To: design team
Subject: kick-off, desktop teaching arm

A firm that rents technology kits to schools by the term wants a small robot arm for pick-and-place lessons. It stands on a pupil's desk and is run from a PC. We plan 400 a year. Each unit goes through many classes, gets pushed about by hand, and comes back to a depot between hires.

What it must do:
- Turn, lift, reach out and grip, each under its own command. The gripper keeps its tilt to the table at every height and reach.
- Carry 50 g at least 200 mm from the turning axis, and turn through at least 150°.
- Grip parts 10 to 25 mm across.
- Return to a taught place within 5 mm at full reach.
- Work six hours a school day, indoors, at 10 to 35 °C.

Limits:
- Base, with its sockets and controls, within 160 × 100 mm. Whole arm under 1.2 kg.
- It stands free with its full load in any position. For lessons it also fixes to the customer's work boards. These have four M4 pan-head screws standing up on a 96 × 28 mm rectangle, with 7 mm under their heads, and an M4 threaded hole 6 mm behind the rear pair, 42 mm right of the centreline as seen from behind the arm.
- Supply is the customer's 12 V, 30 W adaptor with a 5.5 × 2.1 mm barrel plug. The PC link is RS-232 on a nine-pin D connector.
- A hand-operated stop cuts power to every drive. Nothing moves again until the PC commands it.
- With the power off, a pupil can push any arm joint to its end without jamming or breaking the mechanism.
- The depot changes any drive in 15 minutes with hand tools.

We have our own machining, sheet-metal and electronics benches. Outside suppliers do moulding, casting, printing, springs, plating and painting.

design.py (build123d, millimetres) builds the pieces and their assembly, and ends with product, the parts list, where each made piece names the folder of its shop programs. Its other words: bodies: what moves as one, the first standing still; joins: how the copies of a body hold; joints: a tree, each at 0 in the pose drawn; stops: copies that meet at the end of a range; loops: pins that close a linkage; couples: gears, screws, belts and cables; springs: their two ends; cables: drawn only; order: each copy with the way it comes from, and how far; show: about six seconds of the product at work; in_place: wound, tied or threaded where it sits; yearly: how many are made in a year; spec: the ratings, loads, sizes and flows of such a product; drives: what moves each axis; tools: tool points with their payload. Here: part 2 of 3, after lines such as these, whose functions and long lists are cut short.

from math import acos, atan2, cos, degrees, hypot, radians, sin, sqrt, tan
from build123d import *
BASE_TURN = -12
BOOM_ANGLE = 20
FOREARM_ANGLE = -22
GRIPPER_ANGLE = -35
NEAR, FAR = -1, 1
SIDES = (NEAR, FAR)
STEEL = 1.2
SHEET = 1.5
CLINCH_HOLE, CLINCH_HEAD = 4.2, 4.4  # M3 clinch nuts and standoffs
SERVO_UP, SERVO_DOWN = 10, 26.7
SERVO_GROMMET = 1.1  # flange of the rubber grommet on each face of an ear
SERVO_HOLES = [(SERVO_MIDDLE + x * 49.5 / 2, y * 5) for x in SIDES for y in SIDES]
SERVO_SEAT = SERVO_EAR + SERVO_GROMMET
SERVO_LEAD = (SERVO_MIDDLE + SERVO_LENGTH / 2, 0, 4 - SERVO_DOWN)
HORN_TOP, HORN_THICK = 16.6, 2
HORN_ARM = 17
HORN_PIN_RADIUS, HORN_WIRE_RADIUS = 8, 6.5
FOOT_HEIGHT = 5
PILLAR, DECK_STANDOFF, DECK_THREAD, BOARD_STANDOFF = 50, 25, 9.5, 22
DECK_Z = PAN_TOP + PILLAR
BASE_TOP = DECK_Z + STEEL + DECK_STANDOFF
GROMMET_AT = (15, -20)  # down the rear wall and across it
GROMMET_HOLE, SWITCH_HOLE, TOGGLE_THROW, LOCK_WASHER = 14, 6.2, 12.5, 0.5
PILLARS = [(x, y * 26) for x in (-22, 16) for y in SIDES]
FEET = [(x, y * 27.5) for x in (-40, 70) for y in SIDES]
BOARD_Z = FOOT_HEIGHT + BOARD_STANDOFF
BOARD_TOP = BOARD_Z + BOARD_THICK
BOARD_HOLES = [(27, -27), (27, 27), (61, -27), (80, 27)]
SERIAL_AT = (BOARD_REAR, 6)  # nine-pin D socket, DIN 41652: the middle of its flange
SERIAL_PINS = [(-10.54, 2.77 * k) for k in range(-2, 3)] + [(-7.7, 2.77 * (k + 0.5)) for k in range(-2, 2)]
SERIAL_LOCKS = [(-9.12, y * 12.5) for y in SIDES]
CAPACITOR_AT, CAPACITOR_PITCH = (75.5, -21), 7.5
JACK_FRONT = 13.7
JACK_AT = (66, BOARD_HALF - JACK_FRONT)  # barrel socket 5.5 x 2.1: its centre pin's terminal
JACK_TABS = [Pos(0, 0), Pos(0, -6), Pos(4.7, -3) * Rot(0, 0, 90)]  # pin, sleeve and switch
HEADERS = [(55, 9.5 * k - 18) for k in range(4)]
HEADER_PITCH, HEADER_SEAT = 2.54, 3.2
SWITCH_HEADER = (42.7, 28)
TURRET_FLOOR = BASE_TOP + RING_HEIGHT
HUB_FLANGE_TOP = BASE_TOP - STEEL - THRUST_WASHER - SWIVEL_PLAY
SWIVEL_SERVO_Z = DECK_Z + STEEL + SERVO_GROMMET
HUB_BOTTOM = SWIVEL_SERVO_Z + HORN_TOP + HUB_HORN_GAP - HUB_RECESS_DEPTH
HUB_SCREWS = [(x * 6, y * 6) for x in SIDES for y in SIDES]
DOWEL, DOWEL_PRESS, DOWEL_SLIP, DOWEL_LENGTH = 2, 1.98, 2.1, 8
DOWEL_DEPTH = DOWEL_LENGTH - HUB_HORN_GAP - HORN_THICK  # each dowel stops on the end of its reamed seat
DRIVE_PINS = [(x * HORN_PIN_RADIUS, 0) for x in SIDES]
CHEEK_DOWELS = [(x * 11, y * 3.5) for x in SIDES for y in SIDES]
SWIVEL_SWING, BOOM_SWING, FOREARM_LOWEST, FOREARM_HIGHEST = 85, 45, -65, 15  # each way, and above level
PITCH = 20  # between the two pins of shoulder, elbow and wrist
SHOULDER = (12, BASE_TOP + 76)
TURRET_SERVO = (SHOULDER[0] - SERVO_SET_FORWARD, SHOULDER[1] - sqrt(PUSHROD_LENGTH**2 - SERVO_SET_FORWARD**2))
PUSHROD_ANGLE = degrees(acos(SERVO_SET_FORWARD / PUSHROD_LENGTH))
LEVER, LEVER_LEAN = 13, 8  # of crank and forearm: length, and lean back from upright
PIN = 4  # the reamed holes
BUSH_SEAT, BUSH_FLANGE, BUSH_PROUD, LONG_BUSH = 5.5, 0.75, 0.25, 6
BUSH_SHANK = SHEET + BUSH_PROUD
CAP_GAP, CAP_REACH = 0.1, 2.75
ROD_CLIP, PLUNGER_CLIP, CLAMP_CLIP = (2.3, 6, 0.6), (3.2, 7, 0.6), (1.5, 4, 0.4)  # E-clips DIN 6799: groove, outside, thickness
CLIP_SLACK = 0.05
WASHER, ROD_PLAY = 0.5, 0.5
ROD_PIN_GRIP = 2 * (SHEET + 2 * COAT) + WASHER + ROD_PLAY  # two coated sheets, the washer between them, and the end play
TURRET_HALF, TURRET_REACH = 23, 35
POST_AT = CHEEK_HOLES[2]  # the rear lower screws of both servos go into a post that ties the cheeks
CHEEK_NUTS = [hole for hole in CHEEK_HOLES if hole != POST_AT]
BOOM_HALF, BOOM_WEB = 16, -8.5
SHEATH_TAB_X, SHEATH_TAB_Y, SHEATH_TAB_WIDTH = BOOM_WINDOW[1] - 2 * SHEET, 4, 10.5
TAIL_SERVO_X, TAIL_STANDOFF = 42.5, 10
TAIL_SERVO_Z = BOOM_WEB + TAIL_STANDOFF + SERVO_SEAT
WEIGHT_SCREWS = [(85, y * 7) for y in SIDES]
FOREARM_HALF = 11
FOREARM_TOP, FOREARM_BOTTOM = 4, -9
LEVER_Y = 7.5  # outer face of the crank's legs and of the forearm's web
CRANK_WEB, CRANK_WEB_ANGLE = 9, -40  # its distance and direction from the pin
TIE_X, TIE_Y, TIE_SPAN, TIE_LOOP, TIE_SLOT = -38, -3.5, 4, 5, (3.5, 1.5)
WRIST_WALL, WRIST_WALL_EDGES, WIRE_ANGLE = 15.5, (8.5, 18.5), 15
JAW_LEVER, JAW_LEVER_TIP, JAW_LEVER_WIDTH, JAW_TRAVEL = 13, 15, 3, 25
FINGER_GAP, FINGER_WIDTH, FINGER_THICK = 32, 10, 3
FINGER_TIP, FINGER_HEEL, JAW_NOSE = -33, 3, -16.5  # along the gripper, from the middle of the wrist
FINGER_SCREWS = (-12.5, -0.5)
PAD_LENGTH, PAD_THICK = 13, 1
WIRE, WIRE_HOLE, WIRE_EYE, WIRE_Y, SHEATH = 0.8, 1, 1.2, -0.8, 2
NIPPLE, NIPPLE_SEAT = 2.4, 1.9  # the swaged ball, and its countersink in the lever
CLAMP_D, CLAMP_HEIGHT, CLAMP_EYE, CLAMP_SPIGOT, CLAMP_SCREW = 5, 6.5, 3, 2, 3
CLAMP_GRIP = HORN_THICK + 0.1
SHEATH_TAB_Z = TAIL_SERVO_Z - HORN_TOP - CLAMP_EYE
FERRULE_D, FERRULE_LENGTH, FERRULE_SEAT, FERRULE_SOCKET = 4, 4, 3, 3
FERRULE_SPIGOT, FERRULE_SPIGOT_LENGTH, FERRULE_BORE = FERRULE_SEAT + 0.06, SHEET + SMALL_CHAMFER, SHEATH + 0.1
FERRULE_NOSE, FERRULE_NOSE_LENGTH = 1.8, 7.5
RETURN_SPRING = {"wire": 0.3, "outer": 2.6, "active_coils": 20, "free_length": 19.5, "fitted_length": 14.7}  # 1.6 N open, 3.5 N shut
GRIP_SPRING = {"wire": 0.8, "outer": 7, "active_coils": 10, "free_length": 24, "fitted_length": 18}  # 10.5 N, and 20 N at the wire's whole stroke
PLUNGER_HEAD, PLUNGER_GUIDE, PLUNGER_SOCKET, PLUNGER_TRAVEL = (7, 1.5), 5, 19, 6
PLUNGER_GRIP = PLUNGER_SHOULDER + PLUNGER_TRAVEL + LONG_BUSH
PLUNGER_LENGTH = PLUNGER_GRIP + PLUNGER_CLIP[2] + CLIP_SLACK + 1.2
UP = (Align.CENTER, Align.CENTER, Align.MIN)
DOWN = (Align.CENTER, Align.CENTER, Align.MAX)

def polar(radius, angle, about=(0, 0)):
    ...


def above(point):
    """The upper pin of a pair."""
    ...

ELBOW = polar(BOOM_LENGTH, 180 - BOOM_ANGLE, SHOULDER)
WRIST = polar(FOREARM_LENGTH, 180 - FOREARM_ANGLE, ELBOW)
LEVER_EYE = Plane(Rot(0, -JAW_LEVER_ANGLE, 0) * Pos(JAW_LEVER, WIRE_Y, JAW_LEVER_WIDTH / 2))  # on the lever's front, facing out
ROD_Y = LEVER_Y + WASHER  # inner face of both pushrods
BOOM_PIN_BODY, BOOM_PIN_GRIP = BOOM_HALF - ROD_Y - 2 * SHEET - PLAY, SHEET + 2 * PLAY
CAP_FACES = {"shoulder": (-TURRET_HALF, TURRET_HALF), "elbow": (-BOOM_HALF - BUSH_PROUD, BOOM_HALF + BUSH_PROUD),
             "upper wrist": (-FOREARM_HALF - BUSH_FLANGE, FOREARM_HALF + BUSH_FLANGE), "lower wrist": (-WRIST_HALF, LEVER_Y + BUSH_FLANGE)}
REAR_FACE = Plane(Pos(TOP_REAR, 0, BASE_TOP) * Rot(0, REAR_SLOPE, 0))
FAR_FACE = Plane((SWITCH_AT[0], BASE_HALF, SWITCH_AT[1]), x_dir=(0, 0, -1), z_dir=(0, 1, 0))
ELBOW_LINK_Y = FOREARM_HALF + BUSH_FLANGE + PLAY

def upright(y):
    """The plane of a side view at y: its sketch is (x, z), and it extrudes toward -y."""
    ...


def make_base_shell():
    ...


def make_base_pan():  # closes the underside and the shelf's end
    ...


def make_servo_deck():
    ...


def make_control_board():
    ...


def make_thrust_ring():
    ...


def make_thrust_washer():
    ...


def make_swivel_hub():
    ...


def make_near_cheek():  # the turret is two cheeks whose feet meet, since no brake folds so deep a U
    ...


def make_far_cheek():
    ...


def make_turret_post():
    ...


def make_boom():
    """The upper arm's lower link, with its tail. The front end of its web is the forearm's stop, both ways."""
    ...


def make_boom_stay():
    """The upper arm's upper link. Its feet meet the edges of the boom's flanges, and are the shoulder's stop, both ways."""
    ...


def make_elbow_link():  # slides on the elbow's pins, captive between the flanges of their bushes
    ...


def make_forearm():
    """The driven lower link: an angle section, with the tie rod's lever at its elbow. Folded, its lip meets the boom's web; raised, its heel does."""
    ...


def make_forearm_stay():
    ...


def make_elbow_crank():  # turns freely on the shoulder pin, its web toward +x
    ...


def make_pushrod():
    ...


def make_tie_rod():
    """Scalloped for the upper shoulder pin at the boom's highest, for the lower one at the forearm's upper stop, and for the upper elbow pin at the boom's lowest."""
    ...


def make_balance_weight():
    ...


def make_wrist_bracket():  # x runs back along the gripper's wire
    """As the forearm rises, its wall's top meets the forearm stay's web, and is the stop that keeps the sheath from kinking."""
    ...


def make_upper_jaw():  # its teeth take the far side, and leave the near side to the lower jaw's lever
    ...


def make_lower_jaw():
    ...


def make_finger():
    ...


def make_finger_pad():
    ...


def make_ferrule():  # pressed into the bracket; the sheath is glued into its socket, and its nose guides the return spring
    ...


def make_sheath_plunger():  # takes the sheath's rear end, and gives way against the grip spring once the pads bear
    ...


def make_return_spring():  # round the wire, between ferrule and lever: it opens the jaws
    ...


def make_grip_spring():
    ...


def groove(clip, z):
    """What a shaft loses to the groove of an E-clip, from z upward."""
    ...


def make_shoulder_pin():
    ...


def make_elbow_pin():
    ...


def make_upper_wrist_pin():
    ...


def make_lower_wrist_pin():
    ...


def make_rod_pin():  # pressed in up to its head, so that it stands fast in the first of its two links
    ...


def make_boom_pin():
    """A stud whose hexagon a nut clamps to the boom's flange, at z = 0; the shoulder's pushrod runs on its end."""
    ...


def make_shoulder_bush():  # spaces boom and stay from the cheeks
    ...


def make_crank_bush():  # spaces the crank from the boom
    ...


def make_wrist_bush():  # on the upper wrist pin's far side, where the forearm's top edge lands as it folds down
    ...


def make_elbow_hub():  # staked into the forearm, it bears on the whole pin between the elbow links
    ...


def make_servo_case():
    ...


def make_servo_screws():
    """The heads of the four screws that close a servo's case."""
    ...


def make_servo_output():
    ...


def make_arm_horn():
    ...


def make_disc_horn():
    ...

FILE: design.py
def make_wire_clamp():
    """Screw-lock connector for servo horns. Its spigot swivels in the horn, whose face is z = 0."""
    with BuildPart() as clamp:
        Cylinder(CLAMP_D / 2, CLAMP_HEIGHT, align=UP)
        Cylinder(CLAMP_SPIGOT / 2, CLAMP_GRIP + 1, align=DOWN)
        add(groove(CLAMP_CLIP, -CLAMP_GRIP - CLAMP_CLIP[2] - CLIP_SLACK), mode=Mode.SUBTRACT)
        with Locations((0, 0, CLAMP_HEIGHT)):
            Hole(3 / 2, CLAMP_HEIGHT - CLAMP_EYE + WIRE / 2)
        with Locations(Plane.YZ * Pos(0, CLAMP_EYE)):
            Hole(WIRE_EYE / 2)
    return clamp.part


def make_clamp_screw():
    with BuildPart() as screw:
        Cylinder(3 / 2, CLAMP_SCREW, align=DOWN)
        chamfer(screw.edges().group_by(Axis.Z)[0], 0.36)
        with BuildSketch():
            RegularPolygon(1.5 / 2, 6, major_radius=False)
        extrude(amount=-1.2, mode=Mode.SUBTRACT)
    return screw.part


def make_wire_nipple():
    with BuildPart() as nipple:
        Sphere(NIPPLE / 2)
        Hole(WIRE / 2)
    return nipple.part


def make_bush(shank, seat=BUSH_SEAT, bore=PIN):
    with BuildPart() as bush:
        Cylinder(9.5 / 2, BUSH_FLANGE, align=UP)
        Cylinder(seat / 2, shank, align=DOWN)
        chamfer(bush.edges().group_by(Axis.Z)[0], 0.2)
        Hole(bore / 2)
    return bush.part


def make_cap():
    """Domed push-on cap; the teeth of its washer bite the pin."""
    with BuildPart() as cap:
        with BuildSketch(Plane.XZ):
            with BuildLine():
                Polyline((0, 3.5), (0, 3.8))
                RadiusArc((0, 3.8), (4, 1.2), 4.4)
                Polyline((4, 1.2), (4, 0), (2.8, 0), (3.86 / 2, 0.5), (3.86 / 2, 0.9), (2.8, 0.3), (3.7, 0.3), (3.7, 1.1))
                RadiusArc((3.7, 1.1), (0, 3.5), -4.1)
            make_face()
        revolve(axis=Axis.Z)
    return cap.part


def make_tube(outside, bore, length):
    """Washers and clinch standoffs."""
    with BuildPart() as tube:
        Cylinder(outside / 2, length, align=UP)
        Hole(bore / 2)
    return tube.part


def make_clip(root, outside, thickness):
    throat, mouth = 0.42 * root, 0.3 * outside
    with BuildPart() as clip:
        with BuildSketch():
            Circle(outside / 2)
            Circle(root / 2, mode=Mode.SUBTRACT)
            Polygon((0, -throat), (throat, -throat), (outside / 2, -mouth), (outside / 2, mouth), (throat, throat), (0, throat), align=None, mode=Mode.SUBTRACT)
        extrude(amount=thickness)
    return clip.part


def make_screw(d, length, head_d, head, point=0):
    """Pan head screw with a cross recess."""
    with BuildPart() as screw:
        Cylinder(head_d / 2, head, align=UP)
        fillet(screw.edges().group_by(Axis.Z)[-1], head / 2)
        with Locations((0, 0, head)):
            Box(0.55 * head_d, 0.12 * head_d, head, mode=Mode.SUBTRACT)
            Box(0.12 * head_d, 0.55 * head_d, head, mode=Mode.SUBTRACT)
        Cylinder(d / 2, length, align=DOWN)
        chamfer(screw.edges().group_by(Axis.Z)[0], 0.9 if point else 0.12 * d)
    return screw.part


def make_clinch_nut():
    with BuildPart() as nut:
        Cylinder(6.3 / 2, 1.5, align=UP)
        Cylinder(CLINCH_HOLE / 2, 0.9, align=DOWN)
        Hole(3 / 2)
    return nut.part


def make_deck_standoff():
    """Blind: its closed head is pressed flush into the bare top of the base, and coated with it."""
    with BuildPart() as standoff:
        Cylinder(CLINCH_HOLE / 2, DECK_STANDOFF, align=UP)
        Cylinder(CLINCH_HEAD / 2, STEEL, align=UP)
        with Locations((0, 0, DECK_STANDOFF)):
            Hole(3 / 2, DECK_THREAD)
    return standoff.part


def make_pillar():
    with BuildPart() as pillar:
        Cylinder(6.49 / 2, PILLAR, align=UP)
        chamfer(pillar.edges().filter_by(GeomType.CIRCLE), 0.44)
        with BuildSketch():
            RegularPolygon(5.5 / 2, 6, major_radius=False, rotation=30)
        extrude(amount=PILLAR, mode=Mode.INTERSECT)
        with Locations((0, 0, PILLAR)):
            Hole(3 / 2, 6)
        Cylinder(2.35 / 2, 0.75, align=DOWN)
        with Locations((0, 0, -0.75)):
            Cylinder(3 / 2, 5.25, align=DOWN)
        chamfer(pillar.edges().group_by(Axis.Z)[0], 0.3)
    return pillar.part


def make_dowel():
    with BuildPart() as pin:
        Cylinder(DOWEL / 2, DOWEL_LENGTH, align=UP)
        chamfer(pin.edges().filter_by(GeomType.CIRCLE), 0.2)
    return pin.part


def make_foot():
    with BuildPart() as foot:
        Cone(8.4 / 2, 10 / 2, FOOT_HEIGHT, align=DOWN)
    return foot.part


def make_grommet():
    with BuildPart() as grommet:
        with Locations((0, 0, 1), (0, 0, -STEEL - 1)):
            Cylinder(GROMMET_HOLE / 2 + 2, 2)
        fillet(grommet.edges().filter_by(GeomType.CIRCLE), 0.8)
        Cylinder(GROMMET_HOLE / 2, STEEL, align=DOWN)
        Hole(10 / 2)
    return grommet.part


def make_cable_tie():
    """Closed round a strip of the lip, whose underside is z = 0, and over a gauge pin that is then drawn out: an open loop in which the sheath runs free."""
    with BuildPart() as tie:
        with BuildSketch(Plane.YZ):
            with Locations((0, (SHEET + TIE_LOOP) / 2)):
                RectangleRounded(TIE_SPAN + 1.6, SHEET + TIE_LOOP + 1.6, 0.8)
                Rectangle(TIE_SPAN, SHEET + TIE_LOOP, mode=Mode.SUBTRACT)
        extrude(amount=2.5 / 2, both=True)
        with Locations((0, TIE_SPAN / 2 + 1.6, SHEET + 0.2)):
            Box(4, 3, 3, align=UP)
    return tie.part


def make_switch():
    """Toggle switch, on; the case's top seats behind the panel at z = 0."""
    with BuildPart() as switch:
        Box(13.2, 7.9, 9.7, align=DOWN)
        with Locations((0, 0, -9.7), (-4.7, 0, -9.7)):
            Box(0.8, 2, 4.2, align=DOWN)
        Cylinder(6 / 2, 9, align=UP)
        with Locations(Pos(0, 0, 7) * Rot(0, -TOGGLE_THROW, 0)):
            Cone(1, 1.5, 12.5, align=UP)
    return switch.part


def make_nut(d, flats, height):
    with BuildPart() as nut:
        with BuildSketch():
            RegularPolygon(flats / 2, 6, major_radius=False)
            Circle(d / 2, mode=Mode.SUBTRACT)
        extrude(amount=height)
    return nut.part


def make_serial_socket():
    with BuildPart() as body:
        with Locations((-0.4, 0, 0)):
            Box(12, 19, 11.5, align=(Align.MAX, Align.CENTER, Align.MIN))
            Box(12, 30.8, 2.5, align=(Align.MAX, Align.CENTER, Align.MIN))
        with Locations(*SERIAL_PINS):
            Cylinder(0.7 / 2, 3.2, align=DOWN)
        with Locations(*SERIAL_LOCKS):
            Hole(3 / 2)
    return body.part


def make_serial_shell():
    middle = Plane.YZ.offset(-0.4) * Pos(0, 6.25)
    with BuildPart() as shell:
        with BuildSketch(Plane(middle)):
            RectangleRounded(30.8, 12.5, 1)
        extrude(amount=0.8)
        with BuildSketch(Plane(middle)) as mouth:
            Trapezoid(17, 7.9, 80, rotation=180)
            fillet(mouth.vertices(), 2.4)
            with Locations(*[(y, 1.42 if x < -9 else -1.42) for x, y in SERIAL_PINS]):
                Circle(1.1 / 2, mode=Mode.SUBTRACT)
        extrude(amount=6.8)
        with BuildSketch(Plane(middle)):
            with Locations(*[(y, 0) for x, y in SERIAL_LOCKS]):
                RegularPolygon(4.75 / 2, 6, major_radius=False)
                Circle(2.8 / 2, mode=Mode.SUBTRACT)
        extrude(amount=5.6)
        with Locations(*[(x, y, 2.5) for x, y in SERIAL_LOCKS]):  # straps and board locks
            Cylinder(3 / 2, 5.7, align=DOWN)
            with Locations((3.2, 0, 0)):
                Box(11.5, 5, 0.5, align=UP)
    return shell.part


def make_capacitor():
    with BuildPart() as can:
        Cylinder(16 / 2, 15, align=UP)
        fillet(can.edges().filter_by(GeomType.CIRCLE), 1)
        with Locations((0, 0, 15)):
            Hole(11 / 2, 0.2)
        with GridLocations(CAPACITOR_PITCH, 1, 2, 1):
            Cylinder(0.8 / 2, 3.2, align=DOWN)
    return can.part


def make_power_socket():
    with BuildPart() as socket:
        with Locations((0, 1.75 - JACK_FRONT, 0)):
            Box(9, 3.5, 11, align=UP)
        with Locations((0, 0.8, 0)):
            Box(9, 13.5, 6.5, align=(Align.CENTER, Align.MAX, Align.MIN))
        with Locations(upright(0.8) * Pos(0, 6.5)):
            Cylinder(8.1 / 2, 13.5, align=UP)
        with Locations(upright(-JACK_FRONT) * Pos(0, 6.5)):
            Hole(6.4 / 2, 9.5)
        with Locations(JACK_TABS[2]):
            Box(2.4, 0.8, 7, mode=Mode.SUBTRACT)
    return socket.part


def make_power_contacts():
    with BuildPart() as contacts:
        with Locations(upright(9.5 - JACK_FRONT) * Pos(0, 6.5)):
            Cylinder(2 / 2, 8.5, align=UP)
        fillet(contacts.edges().group_by(Axis.Y)[0], 0.6)
        with Locations(*JACK_TABS[:2]):
            Box(2.4, 0.4, 3.5, align=DOWN)
        with Locations(JACK_TABS[2]):
            Box(2.4, 0.4, 7)
    return contacts.part


def make_header(pins):
    with BuildPart() as header:
        Box(5.8, pins * HEADER_PITCH, HEADER_SEAT, align=UP)
        with Locations((-2.4, 0, 0)):
            Box(1, (pins - 1) * HEADER_PITCH, 11, align=UP)  # the wall that keys and latches the plug
        with Locations((0, 0, 3.8)), GridLocations(1, HEADER_PITCH, 1, pins):
            Box(0.64, 0.64, 14)
    return header.part


def make_plug(pins):
    with BuildPart() as plug:
        with Locations((0.5, 0, 0)):
            Box(4.8, pins * HEADER_PITCH + 0.4, 12.7, align=UP)
        with Locations((-2.4, 0, 0)), GridLocations(1, pins * HEADER_PITCH - 1, 1, 2):
            Box(1, 1.2, 8, align=UP)  # ribs each side of the header's wall
        with GridLocations(1, HEADER_PITCH, 1, pins):
            Box(0.6, 0.6, 8.5, align=UP, mode=Mode.SUBTRACT)
    return plug.part


# ---- Places
def at(point, angle=0, y=0):
    """A frame at a point of the side view, its front raised by angle."""
    return Pos(point[0], y, point[1]) * Rot(0, angle, 0)


def facing(point, y, side, turn=0):
    """A frame on a pivot's axis at y, its z toward that side, its x turned up by turn."""
    return at(point, -turn, y) * Rot(-90 * side, 0, 0)


BASE = Rot(0, 0, BASE_TURN)
ON_BOARD = BASE * Pos(0, 0, BOARD_TOP)
JACK = ON_BOARD * Pos(*JACK_AT) * Rot(0, 0, 180)
SWITCH_SOCKET = ON_BOARD * Pos(*SWITCH_HEADER) * Rot(0, 0, -90)
WALL, SWITCH = BASE * REAR_FACE.location, BASE * FAR_FACE.location
BOOM, FOREARM = at(SHOULDER, BOOM_ANGLE), at(ELBOW, FOREARM_ANGLE)
BRACKET = at(WRIST, -WIRE_ANGLE)
GRIPPER = at((WRIST[0], WRIST[1] + PITCH / 2), GRIPPER_ANGLE)
FINGERS = [GRIPPER * Rot(turn, 0, 0) * Pos(0, 0, FINGER_GAP / 2) for turn in (180, 0)]  # lower, upper
FLIP = Rot(180, 0, 0)
SERVO_Y = TURRET_HALF + SERVO_SEAT
SERVOS = [BASE * Pos(0, 0, SWIVEL_SERVO_Z) * Rot(0, 0, 180), facing(TURRET_SERVO, SERVO_Y, NEAR), facing(TURRET_SERVO, -SERVO_Y, FAR),
          BOOM * Pos(TAIL_SERVO_X, 0, TAIL_SERVO_Z) * Rot(0, 180, 0)]  # swivel, shoulder, elbow, gripper
GRIPPER_HORN = SERVOS[3] * Rot(0, 0, -JAW_TRAVEL)
SHOULDER_HORN_PIN, BOOM_ROD_PIN = polar(HORN_ARM, 180 - BOOM_ANGLE, TURRET_SERVO), polar(HORN_ARM, 180 - BOOM_ANGLE, SHOULDER)
ELBOW_HORN_PIN, CRANK_ROD_PIN = polar(HORN_ARM, 180, TURRET_SERVO), polar(HORN_ARM, 180, SHOULDER)
CRANK_TIE_PIN, FOREARM_TIE_PIN = polar(LEVER, 90 - LEVER_LEAN, SHOULDER), polar(LEVER, 90 - LEVER_LEAN, ELBOW)
TIE_ROD_Y = LEVER_Y - SHEET - WASHER
HORN_BACK = SERVO_Y - HORN_TOP + HORN_THICK
ROD_PINS = [facing(SHOULDER_HORN_PIN, HORN_BACK, NEAR), facing(ELBOW_HORN_PIN, -HORN_BACK, FAR), facing(CRANK_ROD_PIN, -ROD_Y - SHEET, FAR),
            facing(CRANK_TIE_PIN, LEVER_Y, NEAR), facing(FOREARM_TIE_PIN, LEVER_Y, NEAR)]
BOOM_PIN = facing(BOOM_ROD_PIN, BOOM_HALF - SHEET, NEAR)
PIVOTS = [(SHOULDER, "shoulder"), (above(SHOULDER), "shoulder"), (ELBOW, "elbow"), (above(ELBOW), "elbow"), (above(WRIST), "upper wrist"),
          (WRIST, "lower wrist")]
PINS = [facing(point, sum(CAP_FACES[name]) / 2, FAR) for point, name in PIVOTS]
SHEATH_TAB = BOOM * Pos(SHEATH_TAB_X, SHEATH_TAB_Y, SHEATH_TAB_Z) * Rot(0, -90, 0)
GRIP_SEAT = SHEATH_TAB * Pos(0, 0, BUSH_FLANGE)
PLUNGER = GRIP_SEAT * Pos(0, 0, GRIP_SPRING["fitted_length"] + PLUNGER_HEAD[1]) * FLIP
CLAMP = GRIPPER_HORN * Pos(0, HORN_WIRE_RADIUS, HORN_TOP) * Rot(0, 0, JAW_TRAVEL)
FERRULE = BRACKET * Pos(WRIST_WALL, WIRE_Y, JAW_LEVER) * Rot(0, 90, 0)
RETURN_SEAT = FERRULE * Pos(0, 0, -FERRULE_SPIGOT_LENGTH) * FLIP
LEVER_FRONT = at(WRIST, GRIPPER_ANGLE) * LEVER_EYE.location
BALL = LEVER_FRONT * Pos(0, 0, NIPPLE / sqrt(2) - NIPPLE_SEAT / 2)

if __name__ == "__main__":
    case, case_screws, output, arm_horn, disc_horn = make_servo_case(), make_servo_screws(), make_servo_output(), make_arm_horn(), make_disc_horn()
    bush, long_bush, shoulder_bush, crank_bush = make_bush(BUSH_SHANK), make_bush(LONG_BUSH - BUSH_FLANGE), make_shoulder_bush(), make_crank_bush()
    cap, clip, washer = make_cap(), make_clip(*ROD_CLIP), make_tube(7, 3.2, WASHER)
    screw_6, screw_8, screw_12 = (make_screw(3, length, 5.6, 2.4) for length in (6, 8, 12))
    finger_screw = make_screw(2.2, 9.5, 4.2, 1.8, point=True)
    clinch_nut, deck_standoff = make_clinch_nut(), make_deck_standoff()
    board_standoff, tail_standoff = make_tube(CLINCH_HOLE, 3, BOARD_STANDOFF), make_tube(CLINCH_HOLE, 3, TAIL_STANDOFF)
    pillar, foot, header, plug, dowel = make_pillar(), make_foot(), make_header(3), make_plug(3), make_dowel()
    shoulder_pin, elbow_pin, rod_pin, pushrod, elbow_link = make_shoulder_pin(), make_elbow_pin(), make_rod_pin(), make_pushrod(), make_elbow_link()
    finger, pad = make_finger(), make_finger_pad()
    assembly = Compound(children=[
        BASE * make_base_shell(),  # Base shell-1
        BASE * make_base_pan(),  # Base pan-1
        BASE * Pos(0, 0, DECK_Z) * make_servo_deck(),  # Servo deck-1
        *[BASE * Pos(x, y, BASE_TOP) * FLIP * deck_standoff for x, y in PILLARS],  # Deck standoff
        *[BASE * Pos(x, y, DECK_Z) * FLIP * pillar for x, y in PILLARS],  # Pillar
        *[BASE * Pos(x, y, FOOT_HEIGHT) * FLIP * screw_6 for x, y in PILLARS],  # Pan screw
        *[BASE * Pos(x, y, FOOT_HEIGHT) * foot for x, y in FEET],  # Foot
        *[BASE * Pos(x, y, FOOT_HEIGHT) * board_standoff for x, y in BOARD_HOLES],  # Board standoff
        BASE * Pos(0, 0, BOARD_Z) * make_control_board(),  # Control board-1
        *[ON_BOARD * Pos(x, y) * screw_6 for x, y in BOARD_HOLES],  # Board screw
        ON_BOARD * Pos(*SERIAL_AT) * make_serial_socket(),  # Serial socket-1
        ON_BOARD * Pos(*SERIAL_AT) * make_serial_shell(),  # Serial shell-1
        ON_BOARD * Pos(*CAPACITOR_AT) * make_capacitor(),  # Capacitor-1
        JACK * make_power_socket(),  # Power socket-1
        JACK * make_power_contacts(),  # Power contacts-1
        *[ON_BOARD * Pos(x, y) * header for x, y in HEADERS],  # Servo header
        *[ON_BOARD * Pos(x, y, HEADER_SEAT) * plug for x, y in HEADERS],  # Servo plug
        SWITCH_SOCKET * make_header(2),  # Switch header-1
        SWITCH_SOCKET * Pos(0, 0, HEADER_SEAT) * make_plug(2),  # Switch plug-1
        WALL * Pos(*GROMMET_AT) * make_grommet(),  # Grommet-1
        SWITCH * Pos(0, 0, -STEEL) * make_switch(),  # Stop switch-1
        SWITCH * make_tube(10, 6.2, LOCK_WASHER),  # Switch washer-1
        SWITCH * Pos(0, 0, LOCK_WASHER) * make_nut(6, 8, 2),  # Switch nut-1
        Pos(0, 0, BASE_TOP) * make_thrust_ring(),  # Thrust ring-1
        Pos(0, 0, HUB_FLANGE_TOP) * make_thrust_washer(),  # Thrust washer-1
        Pos(0, 0, HUB_BOTTOM) * make_swivel_hub(),  # Swivel hub-1
        *[Pos(x, y, SWIVEL_SERVO_Z + HORN_TOP - HORN_THICK) * dowel for x, y in DRIVE_PINS],  # Drive pin
        *[Pos(x, y, TURRET_FLOOR - DOWEL_DEPTH) * dowel for x, y in CHEEK_DOWELS],  # Cheek dowel
        Pos() * make_near_cheek(),  # Near cheek-1
        Pos() * make_far_cheek(),  # Far cheek-1
        facing(POST_AT, 0, FAR) * make_turret_post(),  # Turret post-1
        *[Pos(x, y, TURRET_FLOOR + SHEET) * screw_8 for x, y in HUB_SCREWS],  # Hub screw
        *[place * case for place in SERVOS],  # Servo case
        *[place * case_screws for place in SERVOS],  # Servo case screws
        *[place * output for place in SERVOS],  # Servo output
        Pos(0, 0, SWIVEL_SERVO_Z) * disc_horn,  # Disc horn-1
        GRIPPER_HORN * disc_horn,  # Disc horn-2
        SERVOS[1] * Rot(0, 0, -BOOM_ANGLE) * arm_horn,  # Arm horn-1
        SERVOS[2] * arm_horn,  # Arm horn-2
        *[SERVOS[0] * Pos(x, y, SERVO_SEAT) * screw_8 for x, y in SERVO_HOLES],  # Servo screw
        *[SERVOS[3] * Pos(x, y, -SERVO_GROMMET) * FLIP * screw_8 for x, y in SERVO_HOLES],  # Servo screw
        *[facing(hole, side * (SERVO_Y + SERVO_GROMMET), side) * screw_8 for side in (FAR, NEAR) for hole in CHEEK_NUTS],  # Servo screw
        *[facing(POST_AT, side * (SERVO_Y + SERVO_GROMMET), side) * screw_12 for side in (FAR, NEAR)],  # Post screw
        *[SERVOS[0] * Pos(x, y, -SERVO_GROMMET - STEEL) * FLIP * clinch_nut for x, y in SERVO_HOLES],  # Clinch nut
        *[facing(hole, side * (TURRET_HALF - SHEET), -side) * clinch_nut for side in (FAR, NEAR) for hole in CHEEK_NUTS],  # Clinch nut
        *[SERVOS[3] * Pos(x, y, SERVO_SEAT + TAIL_STANDOFF) * FLIP * tail_standoff for x, y in SERVO_HOLES],  # Tail standoff
        BOOM * make_boom(),  # Boom-1
        at(above(SHOULDER), BOOM_ANGLE) * make_boom_stay(),  # Boom stay-1
        BOOM * Pos(0, 0, BOOM_WEB) * make_balance_weight(),  # Balance weight-1
        *[BOOM * Pos(x, y, BOOM_WEB + SHEET) * screw_8 for x, y in WEIGHT_SCREWS],  # Weight screw
        at(SHOULDER, -CRANK_WEB_ANGLE) * make_elbow_crank(),  # Elbow crank-1
        facing(SHOULDER_HORN_PIN, ROD_Y, FAR, PUSHROD_ANGLE) * pushrod,  # Pushrod-1
        facing(ELBOW_HORN_PIN, -ROD_Y, NEAR, PUSHROD_ANGLE) * pushrod,  # Pushrod-2
        facing(FOREARM_TIE_PIN, TIE_ROD_Y, NEAR, -BOOM_ANGLE) * make_tie_rod(),  # Tie rod-1
        *[place * rod_pin for place in ROD_PINS],  # Rod pin
        BOOM_PIN * make_boom_pin(),  # Boom pin-1
        BOOM_PIN * Pos(0, 0, -SHEET) * FLIP * make_nut(3, 5.5, 2.4),  # Boom pin nut-1
        *[place * Pos(0, 0, SHEET) * washer for place in ROD_PINS[2:]],  # Rod washer
        *[place * Pos(0, 0, ROD_PIN_GRIP) * clip for place in ROD_PINS],  # Clip
        BOOM_PIN * Pos(0, 0, BOOM_PIN_BODY + BOOM_PIN_GRIP) * clip,  # Clip-6
        *[facing(ELBOW, y, NEAR) * elbow_link for y in (-ELBOW_LINK_Y, ELBOW_LINK_Y + SHEET)],  # Elbow link
        FOREARM * make_forearm(),  # Forearm-1
        at(above(ELBOW), FOREARM_ANGLE) * make_forearm_stay(),  # Forearm stay-1
        *[facing(point, side * (BOOM_HALF - SHEET), -side) * bush for point in (ELBOW, above(ELBOW)) for side in SIDES],  # Bush
        *[facing(above(ELBOW), side * FOREARM_HALF, side) * bush for side in SIDES],  # Bush
        facing(WRIST, LEVER_Y, FAR) * bush,  # Bush-7
        facing(above(WRIST), -FOREARM_HALF, NEAR) * long_bush,  # Long bush-1
        SHEATH_TAB * long_bush,  # Long bush-2
        facing(above(WRIST), FOREARM_HALF, FAR) * make_wrist_bush(),  # Wrist bush-1
        *[facing(point, side * BOOM_HALF, side) * shoulder_bush for point in (SHOULDER, above(SHOULDER)) for side in SIDES],  # Shoulder bush
        *[facing(SHOULDER, side * LEVER_Y, side) * crank_bush for side in SIDES],  # Crank bush
        facing(ELBOW, LEVER_Y, FAR) * make_elbow_hub(),  # Elbow hub-1
        *[place * shoulder_pin for place in PINS[:2]],  # Shoulder pin
        *[place * elbow_pin for place in PINS[2:4]],  # Elbow pin
        PINS[4] * make_upper_wrist_pin(),  # Upper wrist pin-1
        PINS[5] * make_lower_wrist_pin(),  # Lower wrist pin-1
        *[facing(point, y + side * CAP_GAP, side) * cap for point, name in PIVOTS for side, y in zip(SIDES, CAP_FACES[name])],  # Cap
        BRACKET * make_wrist_bracket(),  # Wrist bracket-1
        at(WRIST, GRIPPER_ANGLE) * make_lower_jaw(),  # Lower jaw-1
        at(above(WRIST), GRIPPER_ANGLE) * make_upper_jaw(),  # Upper jaw-1
        *[place * finger for place in FINGERS],  # Finger
        *[place * Pos(FINGER_TIP + PAD_LENGTH / 2, 0, -PAD_THICK) * pad for place in FINGERS],  # Finger pad
        *[place * Pos(x, 0, FINGER_THICK) * finger_screw for place in FINGERS for x in FINGER_SCREWS],  # Finger screw
        FERRULE * make_ferrule(),  # Ferrule-1
        RETURN_SEAT * make_return_spring(),  # Return spring-1
        BALL * make_wire_nipple(),  # Wire nipple-1
        PLUNGER * make_sheath_plunger(),  # Sheath plunger-1
        PLUNGER * Pos(0, 0, PLUNGER_GRIP) * make_clip(*PLUNGER_CLIP),  # Plunger clip-1
        GRIP_SEAT * make_grip_spring(),  # Grip spring-1
        CLAMP * make_wire_clamp(),  # Wire clamp-1
        CLAMP * Pos(0, 0, CLAMP_EYE + WIRE / 2 + CLAMP_SCREW) * make_clamp_screw(),  # Clamp screw-1
        CLAMP * Pos(0, 0, -CLAMP_GRIP - CLAMP_CLIP[2]) * Rot(0, 0, -90) * make_clip(*CLAMP_CLIP),  # Clamp clip-1
        FOREARM * Pos(TIE_X, TIE_Y, FOREARM_BOTTOM) * make_cable_tie(),  # Cable tie-1
    ])

# ---- Product
ALUMINIUM, YELLOW, BLACK = "aluminium 5052-H32", "#e6c300 paint", "black paint"
STAINLESS = ("stainless steel 303", "stainless steel")
SERVO = "standard RC servo 40.4 x 20, 180 deg, 6 V 1 A, 0.41 N m, with grommets and horn"
X, Y, Z = [1, 0, 0], [0, 1, 0], [0, 0, 1]


def made(name, material, finish, **more):
    return {name: {"folder": name.lower().replace(" ", "_"), "material": material, "finish": finish, **more}}


def unit(name, material, finish, grams, **more):
    return {"bought": name, "material": material, "finish": finish, "grams": grams, **more}


def thread(d, pitch, start, end, male=False):
    return {"male": male, "d": d, "pitch": pitch, "from": list(start), "to": list(end)}


def copies(name, *numbers):
    return [f"{name}-{n}" for n in numbers]


def four(name, first=1):
    return copies(name, *range(first, first + 4))


def three(name, first):
    return copies(name, *range(first, first + 3))


def point(place, x=0, y=0, z=0):
    return [round(v, 3) for v in (place * Pos(x, y, z)).position]


def way(place, x=0, y=0, z=0):
    return [round(v, 4) for v in ((place * Pos(x, y, z)).position - place.position).normalized()]


def hinge(name, on, moves, pivot, y=0, **more):
    return {"name": name, "type": "hinge", "on": on, "moves": moves, "at": point(at(pivot, y=y)), "axis": Y, **more}


def put(names, direction, travel, **more):
    return {"put": names if isinstance(names, list) else [names], "from": direction, "travel": travel, **more}


def slip(names, *path):
    return {"put": names if isinstance(names, list) else [names], "path": [list(move) for move in path]}


def scaled(direction, length):
    return [round(v * length, 3) for v in direction]


def servo(n, *horn):
    return [f"Servo case-{n}", f"Servo case screws-{n}", f"Servo output-{n}", *horn]


def arm_servo(n, side):
    """An arm servo takes its pinned horn on the bench, and goes through its cheek until the pin stands in the pushrod's eye."""
    inward, outward = [0, -side, 0], [0, side, 0]
    return [{"group": f"horn {n}", "steps": [{"put": [f"Arm horn-{n}"]}, put(f"Rod pin-{n}", outward, 7)]},
            {"group": f"servo {n}", "steps": [{"put": servo(n + 1)}, put(f"@horn {n}", inward, 6)]},
            put(f"@servo {n}", outward, 22), put([*three("Servo screw", 6 + 3 * n), f"Post screw-{n}"], outward, 40), put(f"Clip-{n}", FRONT_WAY, 6)]


def pinned(n, name):
    """A pivot pin goes through its stack, and takes its two caps."""
    return [put(name, NEAR_WAY, 60), put(f"Cap-{2 * n - 1}", NEAR_WAY, 8), put(f"Cap-{2 * n}", Y, 8)]


def lead(finish, through, d=1.3):
    """A cable through (body, frame, point, heading); a servo's flat lead is 1.3 thick."""
    return {"d": d, "finish": finish, "through": [[body, point(place, *spot), way(place, *heading)] for body, place, spot, heading in through]}


NEAR_WAY, FRONT_WAY, DOWN_WAY, WORLD = [0, -1, 0], [-1, 0, 0], [0, 0, -1], Location()
BOOM_UP, BOOM_DOWN, TOGGLE_WAY = way(BOOM, z=1), way(BOOM, z=-1), way(SWITCH * Rot(0, -TOGGLE_THROW, 0), z=1)


def down_to_board(k, header):
    """From the turret's rear, in a slack loop, through the grommet to a plug; k sets the leads side by side."""
    down, across = GROMMET_AT[0] - 1, GROMMET_AT[1] + 2.5 * k
    x, y = HEADERS[header]
    return [("turret", WORLD, (39, 2.5 * k, TURRET_FLOOR + 8), (1, -0.1, -0.2)),
            ("base", WALL, (down - 12, across + 26, 10), (1, 0.1, 0.2)), ("base", WALL, (down + 13, across + 27, 12), X),
            ("base", WALL, (down + 25 + 1.5 * k, across + 14, 12), NEAR_WAY), ("base", WALL, (down + 12, across, 10), FRONT_WAY),
            ("base", WALL, (down, across, -1), DOWN_WAY), ("base", WALL, (down + 6, across, -8), X),
            ("base", BASE, (45, across, 53), (1, 0, -0.7)), ("base", ON_BOARD, (x + 0.5, y, 16), DOWN_WAY)]


# The sheath dips under the shoulder and arches between boom and stay: that is its slack for elbow, wrist and plunger
SHEATH_WAY = [("plunger", PLUNGER, (0, 0, PLUNGER_SOCKET), DOWN_WAY), ("plunger", PLUNGER, (0, 0, -1), DOWN_WAY),
              ("boom", BOOM, (-19, 2, -15.5), (-1, -0.2, 0.1)), ("boom", BOOM, (-37, WIRE_Y, 3), (-1, 0, 3)), ("boom", BOOM, (-59, WIRE_Y, 24), FRONT_WAY),
              ("elbow link", at(ELBOW), (0, WIRE_Y, 7), (-1, 0, -0.3)),
              ("forearm", FOREARM, (TIE_X, TIE_Y, FOREARM_BOTTOM + SHEET + TIE_LOOP / 2), FRONT_WAY), ("forearm", FOREARM, (-68, -2, -3), (-1, 0, 0.35)),
              ("wrist", FERRULE, (0, 0, FERRULE_LENGTH + 1), DOWN_WAY), ("wrist", FERRULE, (0, 0, FERRULE_LENGTH - FERRULE_SOCKET), DOWN_WAY)]

# Supply: a 12 V 2.5 A adaptor in the power socket, through a 2.6 A 16 V resettable fuse and a transistor that blocks a reversed plug.
# Servo rail: 5.75 V 4 A from the step-down converter, which the stop switch feeds through its own plug; it cuts all four drives.
# The controller reads the switched side on its interrupt pin. When that falls, the program halts and the pulses end, and a servo without
# pulses stays limp when the switch is closed again. Only a command from the PC restarts the servos, one at a time, each toward its last place.
# Logic rail: 5 V 30 mA from a linear regulator, for the controller and the RS-232 driver.
# Each servo holds its motor, potentiometer and amplifier, draws 1 A stalled, and has one three-wire lead (0.33 mm2):
# shoulder to header 1, elbow to header 2, gripper to header 3, swivel to header 4. There are no brakes or fans.
CABLES = [
    lead("black plastic", [("turret", SERVOS[1], SERVO_LEAD, X), ("turret", WORLD, (33, 44, 118), (1, -1, 0.5)),
                           ("turret", WORLD, (39, 22, 108), (-0.1, -1, -1)),
                           ("turret", WORLD, (32, 8, 96), (0, -1, -0.5)), *down_to_board(-1, 0)]),
    lead("red plastic", [("turret", SERVOS[2], SERVO_LEAD, X), ("turret", WORLD, (28, -45, 121), (0.4, 0.4, 1)), ("turret", WORLD, (35, -36, 128), (1, 1, 0)),
                         ("turret", WORLD, (42, -27, 116), (0, 0.5, -1)), ("turret", WORLD, (32, -10, 97), (0, 1, -0.7)), *down_to_board(0, 1)]),
    lead("white plastic", [("boom", SERVOS[3], SERVO_LEAD, X), ("boom", BOOM, (26, -2, 19), (-0.6, -0.2, -1)), ("boom", BOOM, (14, -4, -2), (-0.2, 0, -1)),
                           ("boom", BOOM, (13, -4, -12), DOWN_WAY),
                           ("turret", WORLD, (15, -3, 120), DOWN_WAY), ("turret", WORLD, (20, 1, 98), (1, 0.1, -0.8)), *down_to_board(1, 2)]),
    lead("black plastic", [("base", SERVOS[0], SERVO_LEAD, X), ("base", BASE, (-16, 8, 38), Y), ("base", BASE, (-5, 17, 42), X),
                           ("base", BASE, (30, 16, 48), X),
                           ("base", BASE, (48, 12, 51), X), ("base", ON_BOARD, (HEADERS[3][0] + 0.5, HEADERS[3][1], 16), DOWN_WAY)]),
    *[lead("red plastic", [("base", SWITCH, (-4.7 * k, 0, -STEEL - 13.9), DOWN_WAY),
                           ("base", BASE, (4, 14, 29 + 4 * k), (1, 0, 0.5)), ("base", BASE, (22, 19, 40 + 2.5 * k), (1, 0.3, 0.6)),
                           ("base", BASE, (36, 26.5, 50 + 2.5 * k), (1, 0.3, 0.2)),
                           ("base", SWITCH_SOCKET, (0.5, (k - 0.5) * HEADER_PITCH, 16), DOWN_WAY)], d=1.6) for k in (0, 1)],
    # The gripper's nylon sheath, and the greased 7 x 7 stainless wire in it, which only ever pulls: its swaged ball sits in the lower jaw's
    # lever, and its plain end is drawn taut, with the pads 30 apart, and clamped on the horn. Once the pads bear, the plunger gives way by what
    # is left of the 5.6 stroke: the pull stays between 10.5 and 20 N, which is 0.12 N m at the servo, and the pads press with 0.7 to 2.3 N
    lead("#e8dc80 plastic", SHEATH_WAY, d=SHEATH),
    lead("steel", [("gripper horn", CLAMP, (-CLAMP_D, 0, CLAMP_EYE), X), ("wire clamp", CLAMP, (CLAMP_D / 2, 0, CLAMP_EYE), X),
                   ("plunger", PLUNGER, (0, 0, PLUNGER_LENGTH), DOWN_WAY), *SHEATH_WAY, ("wrist", RETURN_SEAT, (0, 0, FERRULE_NOSE_LENGTH), Z),
                   ("lower jaw", LEVER_FRONT, (0, 0, -JAW_LEVER_WIDTH), Z), ("lower jaw", BALL, (0, 0, NIPPLE / 2 - 0.1), Z)], d=WIRE),
]

ALL_HEADERS, ALL_PLUGS = [*four("Servo header"), "Switch header-1"], [*four("Servo plug"), "Switch plug-1"]
HUB_DOWELS = [*copies("Drive pin", 1, 2), *four("Cheek dowel")]
BUSHES = {"Boom-1": [*copies("Shoulder bush", 1, 2), *copies("Bush", 1, 2), "Long bush-2"],
          "Boom stay-1": [*copies("Shoulder bush", 3, 4), *copies("Bush", 3, 4)],
          "Forearm-1": ["Bush-7"], "Forearm stay-1": [*copies("Bush", 5, 6), "Long bush-1", "Wrist bush-1"],
          "Elbow crank-1": copies("Crank bush", 1, 2)}

product = {
    "name": "Desktop teaching arm",
    "yearly": 400,
    "pieces": {
        **made("Base shell", "steel DC01", YELLOW), **made("Base pan", "steel DC01", YELLOW), **made("Servo deck", "steel DC01", "zinc steel"),
        **made("Control board", "FR4", "#18222e plastic"),  # the colour is its solder mask
        **made("Thrust ring", "acetal (POM)", "black plastic"), **made("Thrust washer", "acetal (POM)", "black plastic"),
        **made("Swivel hub", "aluminium 6061-T6", "aluminium"), **made("Turret post", "aluminium 6061-T6", "aluminium"),
        **made("Near cheek", ALUMINIUM, YELLOW), **made("Far cheek", ALUMINIUM, YELLOW),
        **made("Boom", ALUMINIUM, YELLOW), **made("Boom stay", ALUMINIUM, YELLOW), **made("Elbow link", ALUMINIUM, "#c0281e paint"),
        **made("Forearm", ALUMINIUM, YELLOW), **made("Forearm stay", ALUMINIUM, YELLOW),
        **made("Elbow crank", ALUMINIUM, YELLOW), **made("Pushrod", ALUMINIUM, YELLOW), **made("Tie rod", ALUMINIUM, YELLOW),
        **made("Balance weight", "mild steel S235", BLACK), **made("Wrist bracket", ALUMINIUM, BLACK),
        **made("Upper jaw", "acetal (POM)", "black plastic"), **made("Lower jaw", "acetal (POM)", "black plastic"),
        **made("Finger", ALUMINIUM, YELLOW), **made("Finger pad", "rubber CR", "black rubber"), **made("Ferrule", "brass C360", "brass"),
        **made("Shoulder pin", *STAINLESS), **made("Elbow pin", *STAINLESS), **made("Upper wrist pin", *STAINLESS), **made("Lower wrist pin", *STAINLESS),
        **made("Rod pin", *STAINLESS), **made("Boom pin", *STAINLESS),
        **made("Shoulder bush", "acetal (POM)", "black plastic"), **made("Crank bush", "acetal (POM)", "black plastic"),
        **made("Wrist bush", "brass C360", "brass"),
        **made("Elbow hub", "brass C260", "brass", set=True), **made("Sheath plunger", "brass C360", "brass"),
        **made("Return spring", "spring steel", "blackened steel"), **made("Grip spring", "spring steel", "blackened steel"),
        "Servo case": unit(SERVO, "pa6, glass-filled", "black plastic", 38.4),
        "Servo case screws": unit(SERVO, "steel", "zinc steel", 0.4),
        "Servo output": unit(SERVO, "pom", "white plastic", 1.2),
        "Arm horn": unit(SERVO, "pom", "black plastic", 1.2),
        "Disc horn": unit(SERVO, "pom", "black plastic", 1.5),
        "Bush": unit("flanged plain bush 4 x 5.5 x 2.5, flange 9.5, plastic", "filled pa6 with solid lubricant", "dark grey plastic", 0.09),
        "Long bush": unit(f"flanged plain bush 4 x 5.5 x {LONG_BUSH}, flange 9.5, plastic", "filled pa6 with solid lubricant", "dark grey plastic", 0.15),
        "Cap": unit("push-on axle cap 4 mm, domed, steel", "spring steel", "blackened steel", 0.3),
        "Wire clamp": unit("screw-lock linkage connector for servo horns, brass, for wire to 1.2, spigot 2", "brass", "brass", 0.9,
                           threads=[thread(3, 0.5, (0, 0, CLAMP_HEIGHT), (0, 0, CLAMP_EYE - WIRE / 2))]),
        "Wire nipple": unit("swaged ball end 2.4 on a stainless wire rope 0.8, 7 x 7", "stainless steel", "stainless steel", 0.05),
        "Clamp screw": {"bought": f"ISO4026 M3x{CLAMP_SCREW}"}, "Clamp clip": {"bought": f"DIN6799 {CLAMP_CLIP[0]}"},
        "Rod washer": {"bought": "NYLON M3"}, "Clip": {"bought": f"DIN6799 {ROD_CLIP[0]}"}, "Plunger clip": {"bought": f"DIN6799 {PLUNGER_CLIP[0]}"},
        "Drive pin": {"bought": f"ISO2338 {DOWEL}x{DOWEL_LENGTH}"}, "Cheek dowel": {"bought": f"ISO2338 {DOWEL}x{DOWEL_LENGTH}"},
        "Boom pin nut": {"bought": "ISO4032 M3"}, "Post screw": {"bought": "ISO7045 M3x12", "finish": "blackened steel"},
        "Pan screw": {"bought": "ISO7045 M3x6"}, "Board screw": {"bought": "ISO7045 M3x6"},
        "Hub screw": {"bought": "ISO7045 M3x8"}, "Servo screw": {"bought": "ISO7045 M3x8", "finish": "blackened steel"},
        "Weight screw": {"bought": "ISO7045 M3x8"},
        "Finger screw": {"bought": "TAPPING 2.2x9.5"},
        "Deck standoff": unit(f"blind self-clinching standoff M3 x {DECK_STANDOFF}, steel", "steel", YELLOW, 2.2,
                              threads=[thread(3, 0.5, (0, 0, DECK_STANDOFF), (0, 0, DECK_STANDOFF - DECK_THREAD))]),
        "Clinch nut": {"bought": "CLINCH M3"}, "Board standoff": {"bought": f"STANDOFF M3x{BOARD_STANDOFF}"},
        "Tail standoff": {"bought": f"STANDOFF M3x{TAIL_STANDOFF}"},
        "Pillar": unit("male-female hexagon standoff M3 x 50 + 6, 5.5 across flats, brass", "brass", "brass", 11.13,
                       threads=[thread(3, 0.5, (0, 0, -0.75), (0, 0, -6), male=True), thread(3, 0.5, (0, 0, PILLAR), (0, 0, PILLAR - 6))]),
        "Foot": {"bought": "FOOT 10x5"},
        "Grommet": unit("rubber grommet for a 14 mm hole, 14 x 10, 1.2 mm panel", "rubber", "black rubber", 1.1, flexible=True),
        "Cable tie": unit("cable tie 2.5 x 100, nylon, 80 N", "pa66", "#e6c300 plastic", 0.1, flexible=True),
        "Stop switch": unit("toggle switch M6, on-off, SPST, 3 A 250 V", "brass", "nickel plated", 4,
                            threads=[thread(6, 0.75, (0, 0, 0.5), (0, 0, 9), male=True)]),
        "Switch washer": unit("toothed lock washer 6.2 x 10 x 0.5, for a panel switch", "spring steel", "nickel plated", 0.2),
        "Switch nut": unit("thin panel nut M6x0.75, hexagon 8, 2 thick, brass", "brass", "nickel plated", 0.4, threads=[thread(6, 0.75, (0, 0, 0), (0, 0, 2))]),
        "Serial socket": unit("D-sub socket, 9 pins, angled, for boards, with screw locks", "pbt", "black plastic", 5),
        "Serial shell": unit("D-sub socket, 9 pins, angled, for boards, with screw locks", "steel", "nickel plated", 4),
        "Capacitor": unit("electrolytic capacitor 2200 uF 16 V, radial, 16 x 15", "aluminium", "#1c50a8 plastic", 4.5),
        "Power socket": unit("DC barrel socket 5.5 x 2.1, for boards, 24 V 2.5 A", "pbt", "black plastic", 1.23),
        "Power contacts": unit("DC barrel socket 5.5 x 2.1, for boards, 24 V 2.5 A", "brass, nickel-plated", "nickel", 0.42),
        "Servo header": unit("keyed pin header 1x3, 2.54 mm pitch, friction lock, 4 A", "pa66", "black plastic", 0.4),
        "Servo plug": unit("keyed crimp plug 1x3, 2.54 mm pitch, 4 A", "pa66", "black plastic", 0.5),
        "Switch header": unit("keyed pin header 1x2, 2.54 mm pitch, friction lock, 4 A", "pa66", "black plastic", 0.3),
        "Switch plug": unit("keyed crimp plug 1x2, 2.54 mm pitch, 4 A", "pa66", "black plastic", 0.35),
    },
    "bodies": {
        "base": ["Base shell-1"],
        "turret": ["Near cheek-1", "Far cheek-1", "Swivel hub-1", "Thrust washer-1", *four("Hub screw"), *HUB_DOWELS, "Servo output-1", "Disc horn-1",
                   *copies("Servo case", 2, 3), *copies("Servo case screws", 2, 3), *three("Servo screw", 9), *three("Servo screw", 12),
                   *three("Clinch nut", 5), *three("Clinch nut", 8), "Turret post-1", *copies("Post screw", 1, 2), *copies("Shoulder pin", 1, 2), *four("Cap")],
        "boom": ["Boom-1", *BUSHES["Boom-1"], "Servo case-4", "Servo case screws-4", *four("Servo screw", 5), *four("Tail standoff"), "Balance weight-1",
                 *copies("Weight screw", 1, 2), "Boom pin-1", "Boom pin nut-1", "Clip-6", "Grip spring-1"],
        "boom stay": ["Boom stay-1", *BUSHES["Boom stay-1"]],
        "elbow link": [*copies("Elbow link", 1, 2), *copies("Elbow pin", 1, 2), *four("Cap", 5)],
        "forearm": ["Forearm-1", "Elbow hub-1", *BUSHES["Forearm-1"], "Cable tie-1", "Rod pin-5", "Rod washer-3", "Clip-5"],
        "forearm stay": ["Forearm stay-1", *BUSHES["Forearm stay-1"]],
        "wrist": ["Wrist bracket-1", "Upper wrist pin-1", "Lower wrist pin-1", *four("Cap", 9), "Ferrule-1", "Return spring-1"],
        "lower jaw": ["Lower jaw-1", "Finger-1", "Finger pad-1", *copies("Finger screw", 1, 2), "Wire nipple-1"],
        "upper jaw": ["Upper jaw-1", "Finger-2", "Finger pad-2", *copies("Finger screw", 3, 4)],
        "shoulder horn": ["Servo output-2", "Arm horn-1", "Rod pin-1", "Clip-1"],
        "shoulder rod": ["Pushrod-1"],
        "elbow horn": ["Servo output-3", "Arm horn-2", "Rod pin-2", "Clip-2"],
        "elbow rod": ["Pushrod-2", "Rod pin-3", "Rod washer-1", "Clip-3"],
        "crank": ["Elbow crank-1", *BUSHES["Elbow crank-1"], "Rod pin-4", "Rod washer-2", "Clip-4"],
        "tie rod": ["Tie rod-1"],
        "gripper horn": ["Servo output-4", "Disc horn-2"],
        "wire clamp": ["Wire clamp-1", "Clamp screw-1", "Clamp clip-1"],
        "plunger": ["Sheath plunger-1", "Plunger clip-1"],
    },
    # The boom pin's nut and the screws in hub, post, weight, servos and pillars take a drop of threadlocker
    "joins": [
        *[[name, "Base shell-1", "press"] for name in four("Deck standoff")],
        *[[name, "Base pan-1", "press"] for name in four("Board standoff")],
        *[[name, "Base pan-1", "glue"] for name in four("Foot")],
        *[[name, "Servo deck-1", "press"] for name in four("Clinch nut")],
        *[[name, cheek, "press"] for first, cheek in ((5, "Far cheek-1"), (8, "Near cheek-1")) for name in three("Clinch nut", first)],
        *[[name, "Control board-1", "solder"] for name in ("Serial socket-1", "Serial shell-1", "Capacitor-1", "Power socket-1", *ALL_HEADERS)],
        *[[plug, header, "press"] for plug, header in zip(ALL_PLUGS, ALL_HEADERS)],  # held by their contacts and a friction latch
        ["Grommet-1", "Base shell-1", "snap"],
        *[[name, "Swivel hub-1", "press"] for name in HUB_DOWELS],
        *[[name, "Boom-1", "press"] for name in four("Tail standoff")],
        *[[name, link, "press"] for link, names in BUSHES.items() for name in names],
        *[[f"Rod pin-{n}", link, "press"] for n, link in enumerate(("Arm horn-1", "Arm horn-2", "Pushrod-2", "Elbow crank-1", "Forearm-1"), 1)],
        *[[f"Cap-{2 * k + n}", pin, "press"] for k, pin in enumerate((*copies("Shoulder pin", 1, 2), *copies("Elbow pin", 1, 2), "Upper wrist pin-1",
                                                                      "Lower wrist pin-1")) for n in (1, 2)],
        *[[f"Clip-{n}", f"Rod pin-{n}", "snap"] for n in range(1, 6)], ["Clip-6", "Boom pin-1", "snap"],
        ["Plunger clip-1", "Sheath plunger-1", "snap"], ["Clamp clip-1", "Wire clamp-1", "snap"],
        ["Elbow hub-1", "Forearm-1", "stake"], ["Ferrule-1", "Wrist bracket-1", "press"],
        *[[f"Finger pad-{n}", f"Finger-{n}", "glue"] for n in (1, 2)],
        ["Cable tie-1", "Forearm-1", "tie"],
    ],
    # Each range is the controller's, with the other joints as drawn. It limits shoulder and elbow as a pair, so that the fingers stay above
    # the table and the forearm 5 degrees inside its two stops on the boom's web. These lie between forearm and boom, not on either axis alone:
    # they hold at any angle of the shoulder, with or without power, and keep the tie rod off the shoulder pin, the elbow hub and its dead centres.
    # The boom stay's feet stop the shoulder 1 degree past each end of its range, and the wrist bracket the forearm 3 past its highest
    "joints": [
        {"name": "swivel", "type": "hinge", "on": "base", "moves": "turret", "at": [0, 0, BASE_TOP], "axis": Z,
         "range": [BASE_TURN - SWIVEL_SWING, BASE_TURN + SWIVEL_SWING]},
        hinge("shoulder", "turret", "boom", SHOULDER, range=[-BOOM_SWING - BOOM_ANGLE, BOOM_SWING - BOOM_ANGLE]),
        hinge("stay pivot", "turret", "boom stay", above(SHOULDER)),
        hinge("link pivot", "boom", "elbow link", ELBOW),
        hinge("elbow", "elbow link", "forearm", ELBOW, LEVER_Y, range=[FOREARM_LOWEST - FOREARM_ANGLE, FOREARM_HIGHEST - FOREARM_ANGLE]),
        hinge("forearm stay pivot", "elbow link", "forearm stay", above(ELBOW)),
        hinge("wrist", "forearm", "wrist", WRIST, LEVER_Y),
        hinge("grip", "wrist", "lower jaw", WRIST, range=[0, JAW_TRAVEL]),
        hinge("upper jaw pivot", "wrist", "upper jaw", above(WRIST)),
        hinge("shoulder servo", "turret", "shoulder horn", TURRET_SERVO, SERVO_Y - SERVO_UP),
        hinge("shoulder rod pivot", "shoulder horn", "shoulder rod", SHOULDER_HORN_PIN, ROD_Y + SHEET),
        hinge("elbow servo", "turret", "elbow horn", TURRET_SERVO, SERVO_UP - SERVO_Y),
        hinge("elbow rod pivot", "elbow horn", "elbow rod", ELBOW_HORN_PIN, -ROD_Y - SHEET),
        hinge("crank pivot", "turret", "crank", SHOULDER),
        hinge("tie rod pivot", "crank", "tie rod", CRANK_TIE_PIN, TIE_ROD_Y),
        {"name": "gripper servo", "type": "hinge", "on": "boom", "moves": "gripper horn", "at": point(SERVOS[3], z=SERVO_UP), "axis": BOOM_DOWN},
        {"name": "clamp swivel", "type": "hinge", "on": "gripper horn", "moves": "wire clamp", "at": point(CLAMP, z=-HORN_THICK / 2), "axis": BOOM_UP},
        {"name": "overtravel", "type": "slide", "on": "boom", "moves": "plunger", "at": point(SHEATH_TAB), "axis": way(BOOM, x=1),
         "range": [0, PLUNGER_TRAVEL]},
    ],
    "stops": [{"joint": "overtravel", "at": 0, "between": ["Plunger clip-1", "Long bush-2"]},
              {"joint": "overtravel", "at": PLUNGER_TRAVEL, "between": ["Sheath plunger-1", "Long bush-2"]}],
    "springs": [{"copy": "Return spring-1", "from": ["wrist", point(RETURN_SEAT)], "to": ["lower jaw", point(RETURN_SEAT, z=RETURN_SPRING["fitted_length"])]},
                {"copy": "Grip spring-1", "from": ["boom", point(GRIP_SEAT)], "to": ["plunger", point(GRIP_SEAT, z=GRIP_SPRING["fitted_length"])]}],
    "loops": [{"between": bodies, "at": point(at(pivot, y=y)), "axis": Y} for bodies, pivot, y in (
        (["boom stay", "elbow link"], above(ELBOW), 0), (["forearm stay", "wrist"], above(WRIST), 0),
        (["shoulder rod", "boom"], BOOM_ROD_PIN, ROD_Y + SHEET / 2),
        (["elbow rod", "crank"], CRANK_ROD_PIN, -LEVER_Y), (["tie rod", "forearm"], FOREARM_TIE_PIN, TIE_ROD_Y))],
    "couples": [
        {"follows": "upper jaw pivot", "drive": "grip", "ratio": -1, "between": ["Upper jaw-1", "Lower jaw-1"]},
        {"follows": "gripper servo", "drive": "grip", "ratio": JAW_LEVER / HORN_WIRE_RADIUS, "cable": True},
        {"follows": "clamp swivel", "drive": "grip", "ratio": JAW_LEVER / HORN_WIRE_RADIUS, "cable": True},  # the wire keeps its clamp in line
    ],
    # On 5.75 V a servo stalls at 0.39 N m and gives a third of that steadily; the sheath passes 60% of the gripper's pull,
    # which the grip spring keeps to what the servo gives steadily
    "drives": [
        *[{"joint": joint, "by": [f"Servo case-{n}", f"Servo output-{n}"], "rated": 0.13, "peak": 0.39, "speed": 300, "brake": False}
          for n, joint in enumerate(("swivel", "shoulder", "elbow"), 1)],
        {"joint": "grip", "by": ["Servo case-4", "Servo output-4"], "rated": 0.15, "peak": 0.15, "speed": 150, "brake": False},
    ],
    "tools": [{"on": "Wrist bracket-1", "at": point(GRIPPER, FINGER_TIP + PAD_LENGTH / 2), "payload_kg": 0.05}],
    "cables": CABLES,
    # Clinch nuts and standoffs go into the bare sheet, between brake and coating line; the rest goes onto coated pieces
    "order": [
        {"put": ["Base shell-1"]},
        put(four("Deck standoff"), Z, 26),
        put("Grommet-1", way(WALL, z=1), 8),
        put("Thrust ring-1", Z, 5),
        {"group": "hub", "steps": [{"put": ["Swivel hub-1"]}, put(copies("Drive pin", 1, 2), DOWN_WAY, 11), put(four("Cheek dowel"), Z, 8),
                                   put("Thrust washer-1", Z, 10)]},
        put("@hub", DOWN_WAY, 90),
        {"group": "near cheek", "steps": [{"put": ["Near cheek-1"]}, put(three("Clinch nut", 8), Y, 4)]},
        {"group": "far cheek", "steps": [{"put": ["Far cheek-1"]}, put(three("Clinch nut", 5), NEAR_WAY, 4)]},
        put("@near cheek", Z, 10), put("@far cheek", Z, 10), put(four("Hub screw"), Z, 100),
        {"group": "deck", "steps": [{"put": ["Servo deck-1"]}, put(four("Clinch nut"), DOWN_WAY, 4), put(servo(1, "Disc horn-1"), Z, 30),
                                    put(four("Servo screw"), Z, 12)]},
        put("@deck", DOWN_WAY, 80), put(four("Pillar"), DOWN_WAY, 62),
        slip("Stop switch-1", scaled(way(SWITCH, z=1), -9.5), scaled(TOGGLE_WAY, -14), scaled(DOWN_WAY, 30)),
        *[slip(name, scaled(way(SWITCH, z=1), 8), scaled(TOGGLE_WAY, 12)) for name in ("Switch washer-1", "Switch nut-1")],
        {"group": "board", "steps": [{"put": ["Control board-1"]}, put(["Serial socket-1", "Serial shell-1"], Z, 6),
                                     put(["Power socket-1", "Power contacts-1"], Z, 6),
                                     put(["Capacitor-1", *ALL_HEADERS], Z, 6)]},
        {"group": "pan", "steps": [{"put": ["Base pan-1"]}, put(four("Board standoff"), DOWN_WAY, 24), put(four("Foot"), DOWN_WAY, 4),
                                   put("@board", Z, 8), put(four("Board screw"), Z, 20)]},
        put("@pan", DOWN_WAY, 45), put(four("Pan screw"), DOWN_WAY, 10),
        {"group": "gripper servo", "steps": [{"put": servo(4, "Disc horn-2")}, put("Wire clamp-1", BOOM_DOWN, 4), put("Clamp clip-1", Y, 6)]},
        {"group": "boom", "steps": [
            {"put": ["Boom-1"]}, put(four("Tail standoff"), BOOM_DOWN, 12),
            put(["Shoulder bush-2", "Bush-1"], Y, 4), put(["Shoulder bush-1", "Bush-2"], NEAR_WAY, 4), put("Long bush-2", way(BOOM, x=-1), 7),
            put("Grip spring-1", way(BOOM, x=-1), 5), put("Sheath plunger-1", way(BOOM, x=-1), 28), put("Plunger clip-1", BOOM_DOWN, 7),
            put("Balance weight-1", BOOM_DOWN, 5), put(copies("Weight screw", 1, 2), BOOM_UP, 22),
            put("@gripper servo", BOOM_UP, 30), put(four("Servo screw", 5), BOOM_UP, 40),
            put("Boom pin-1", NEAR_WAY, 7), put("Boom pin nut-1", Y, 5), slip("Pushrod-1", (0, -4.5, 0), (0, 0, 60)), put("Clip-6", FRONT_WAY, 6)]},
        {"group": "crank", "steps": [{"put": ["Elbow crank-1"]}, put(["Crank bush-2", "Rod pin-4"], Y, 7), put("Crank bush-1", NEAR_WAY, 4),
                                     put("Rod washer-2", NEAR_WAY, 5)]},
        {"group": "elbow rod", "steps": [{"put": ["Pushrod-2"]}, put("Rod pin-3", NEAR_WAY, 7), put("Rod washer-1", Y, 5)]},
        {"group": "forearm", "steps": [{"put": ["Forearm-1"]}, put(["Elbow hub-1", "Bush-7", "Rod pin-5"], Y, 21), put("Rod washer-3", NEAR_WAY, 5)]},
        {"group": "linkage", "steps": [
            {"put": ["@crank"]}, put("@elbow rod", NEAR_WAY, 5), put("Clip-3", FRONT_WAY, 6), put("Tie rod-1", NEAR_WAY, 4.5), put("Clip-4", FRONT_WAY, 6),
            put("@forearm", Y, 25), put("Clip-5", FRONT_WAY, 6)]},
        put("@boom", Z, 80), put("@linkage", Z, 90), *pinned(1, "Shoulder pin-1"),
        {"group": "boom stay", "steps": [{"put": ["Boom stay-1"]}, put(["Shoulder bush-4", "Bush-3"], Y, 4), put(["Shoulder bush-3", "Bush-4"], NEAR_WAY, 4)]},
        put("@boom stay", Z, 20), *pinned(2, "Shoulder pin-2"),
        put(copies("Elbow link", 1, 2), FRONT_WAY, 15), *pinned(3, "Elbow pin-1"),
        {"group": "forearm stay", "steps": [{"put": ["Forearm stay-1"]}, put(["Bush-5", "Long bush-1"], NEAR_WAY, 7), put(["Bush-6", "Wrist bush-1"], Y, 7)]},
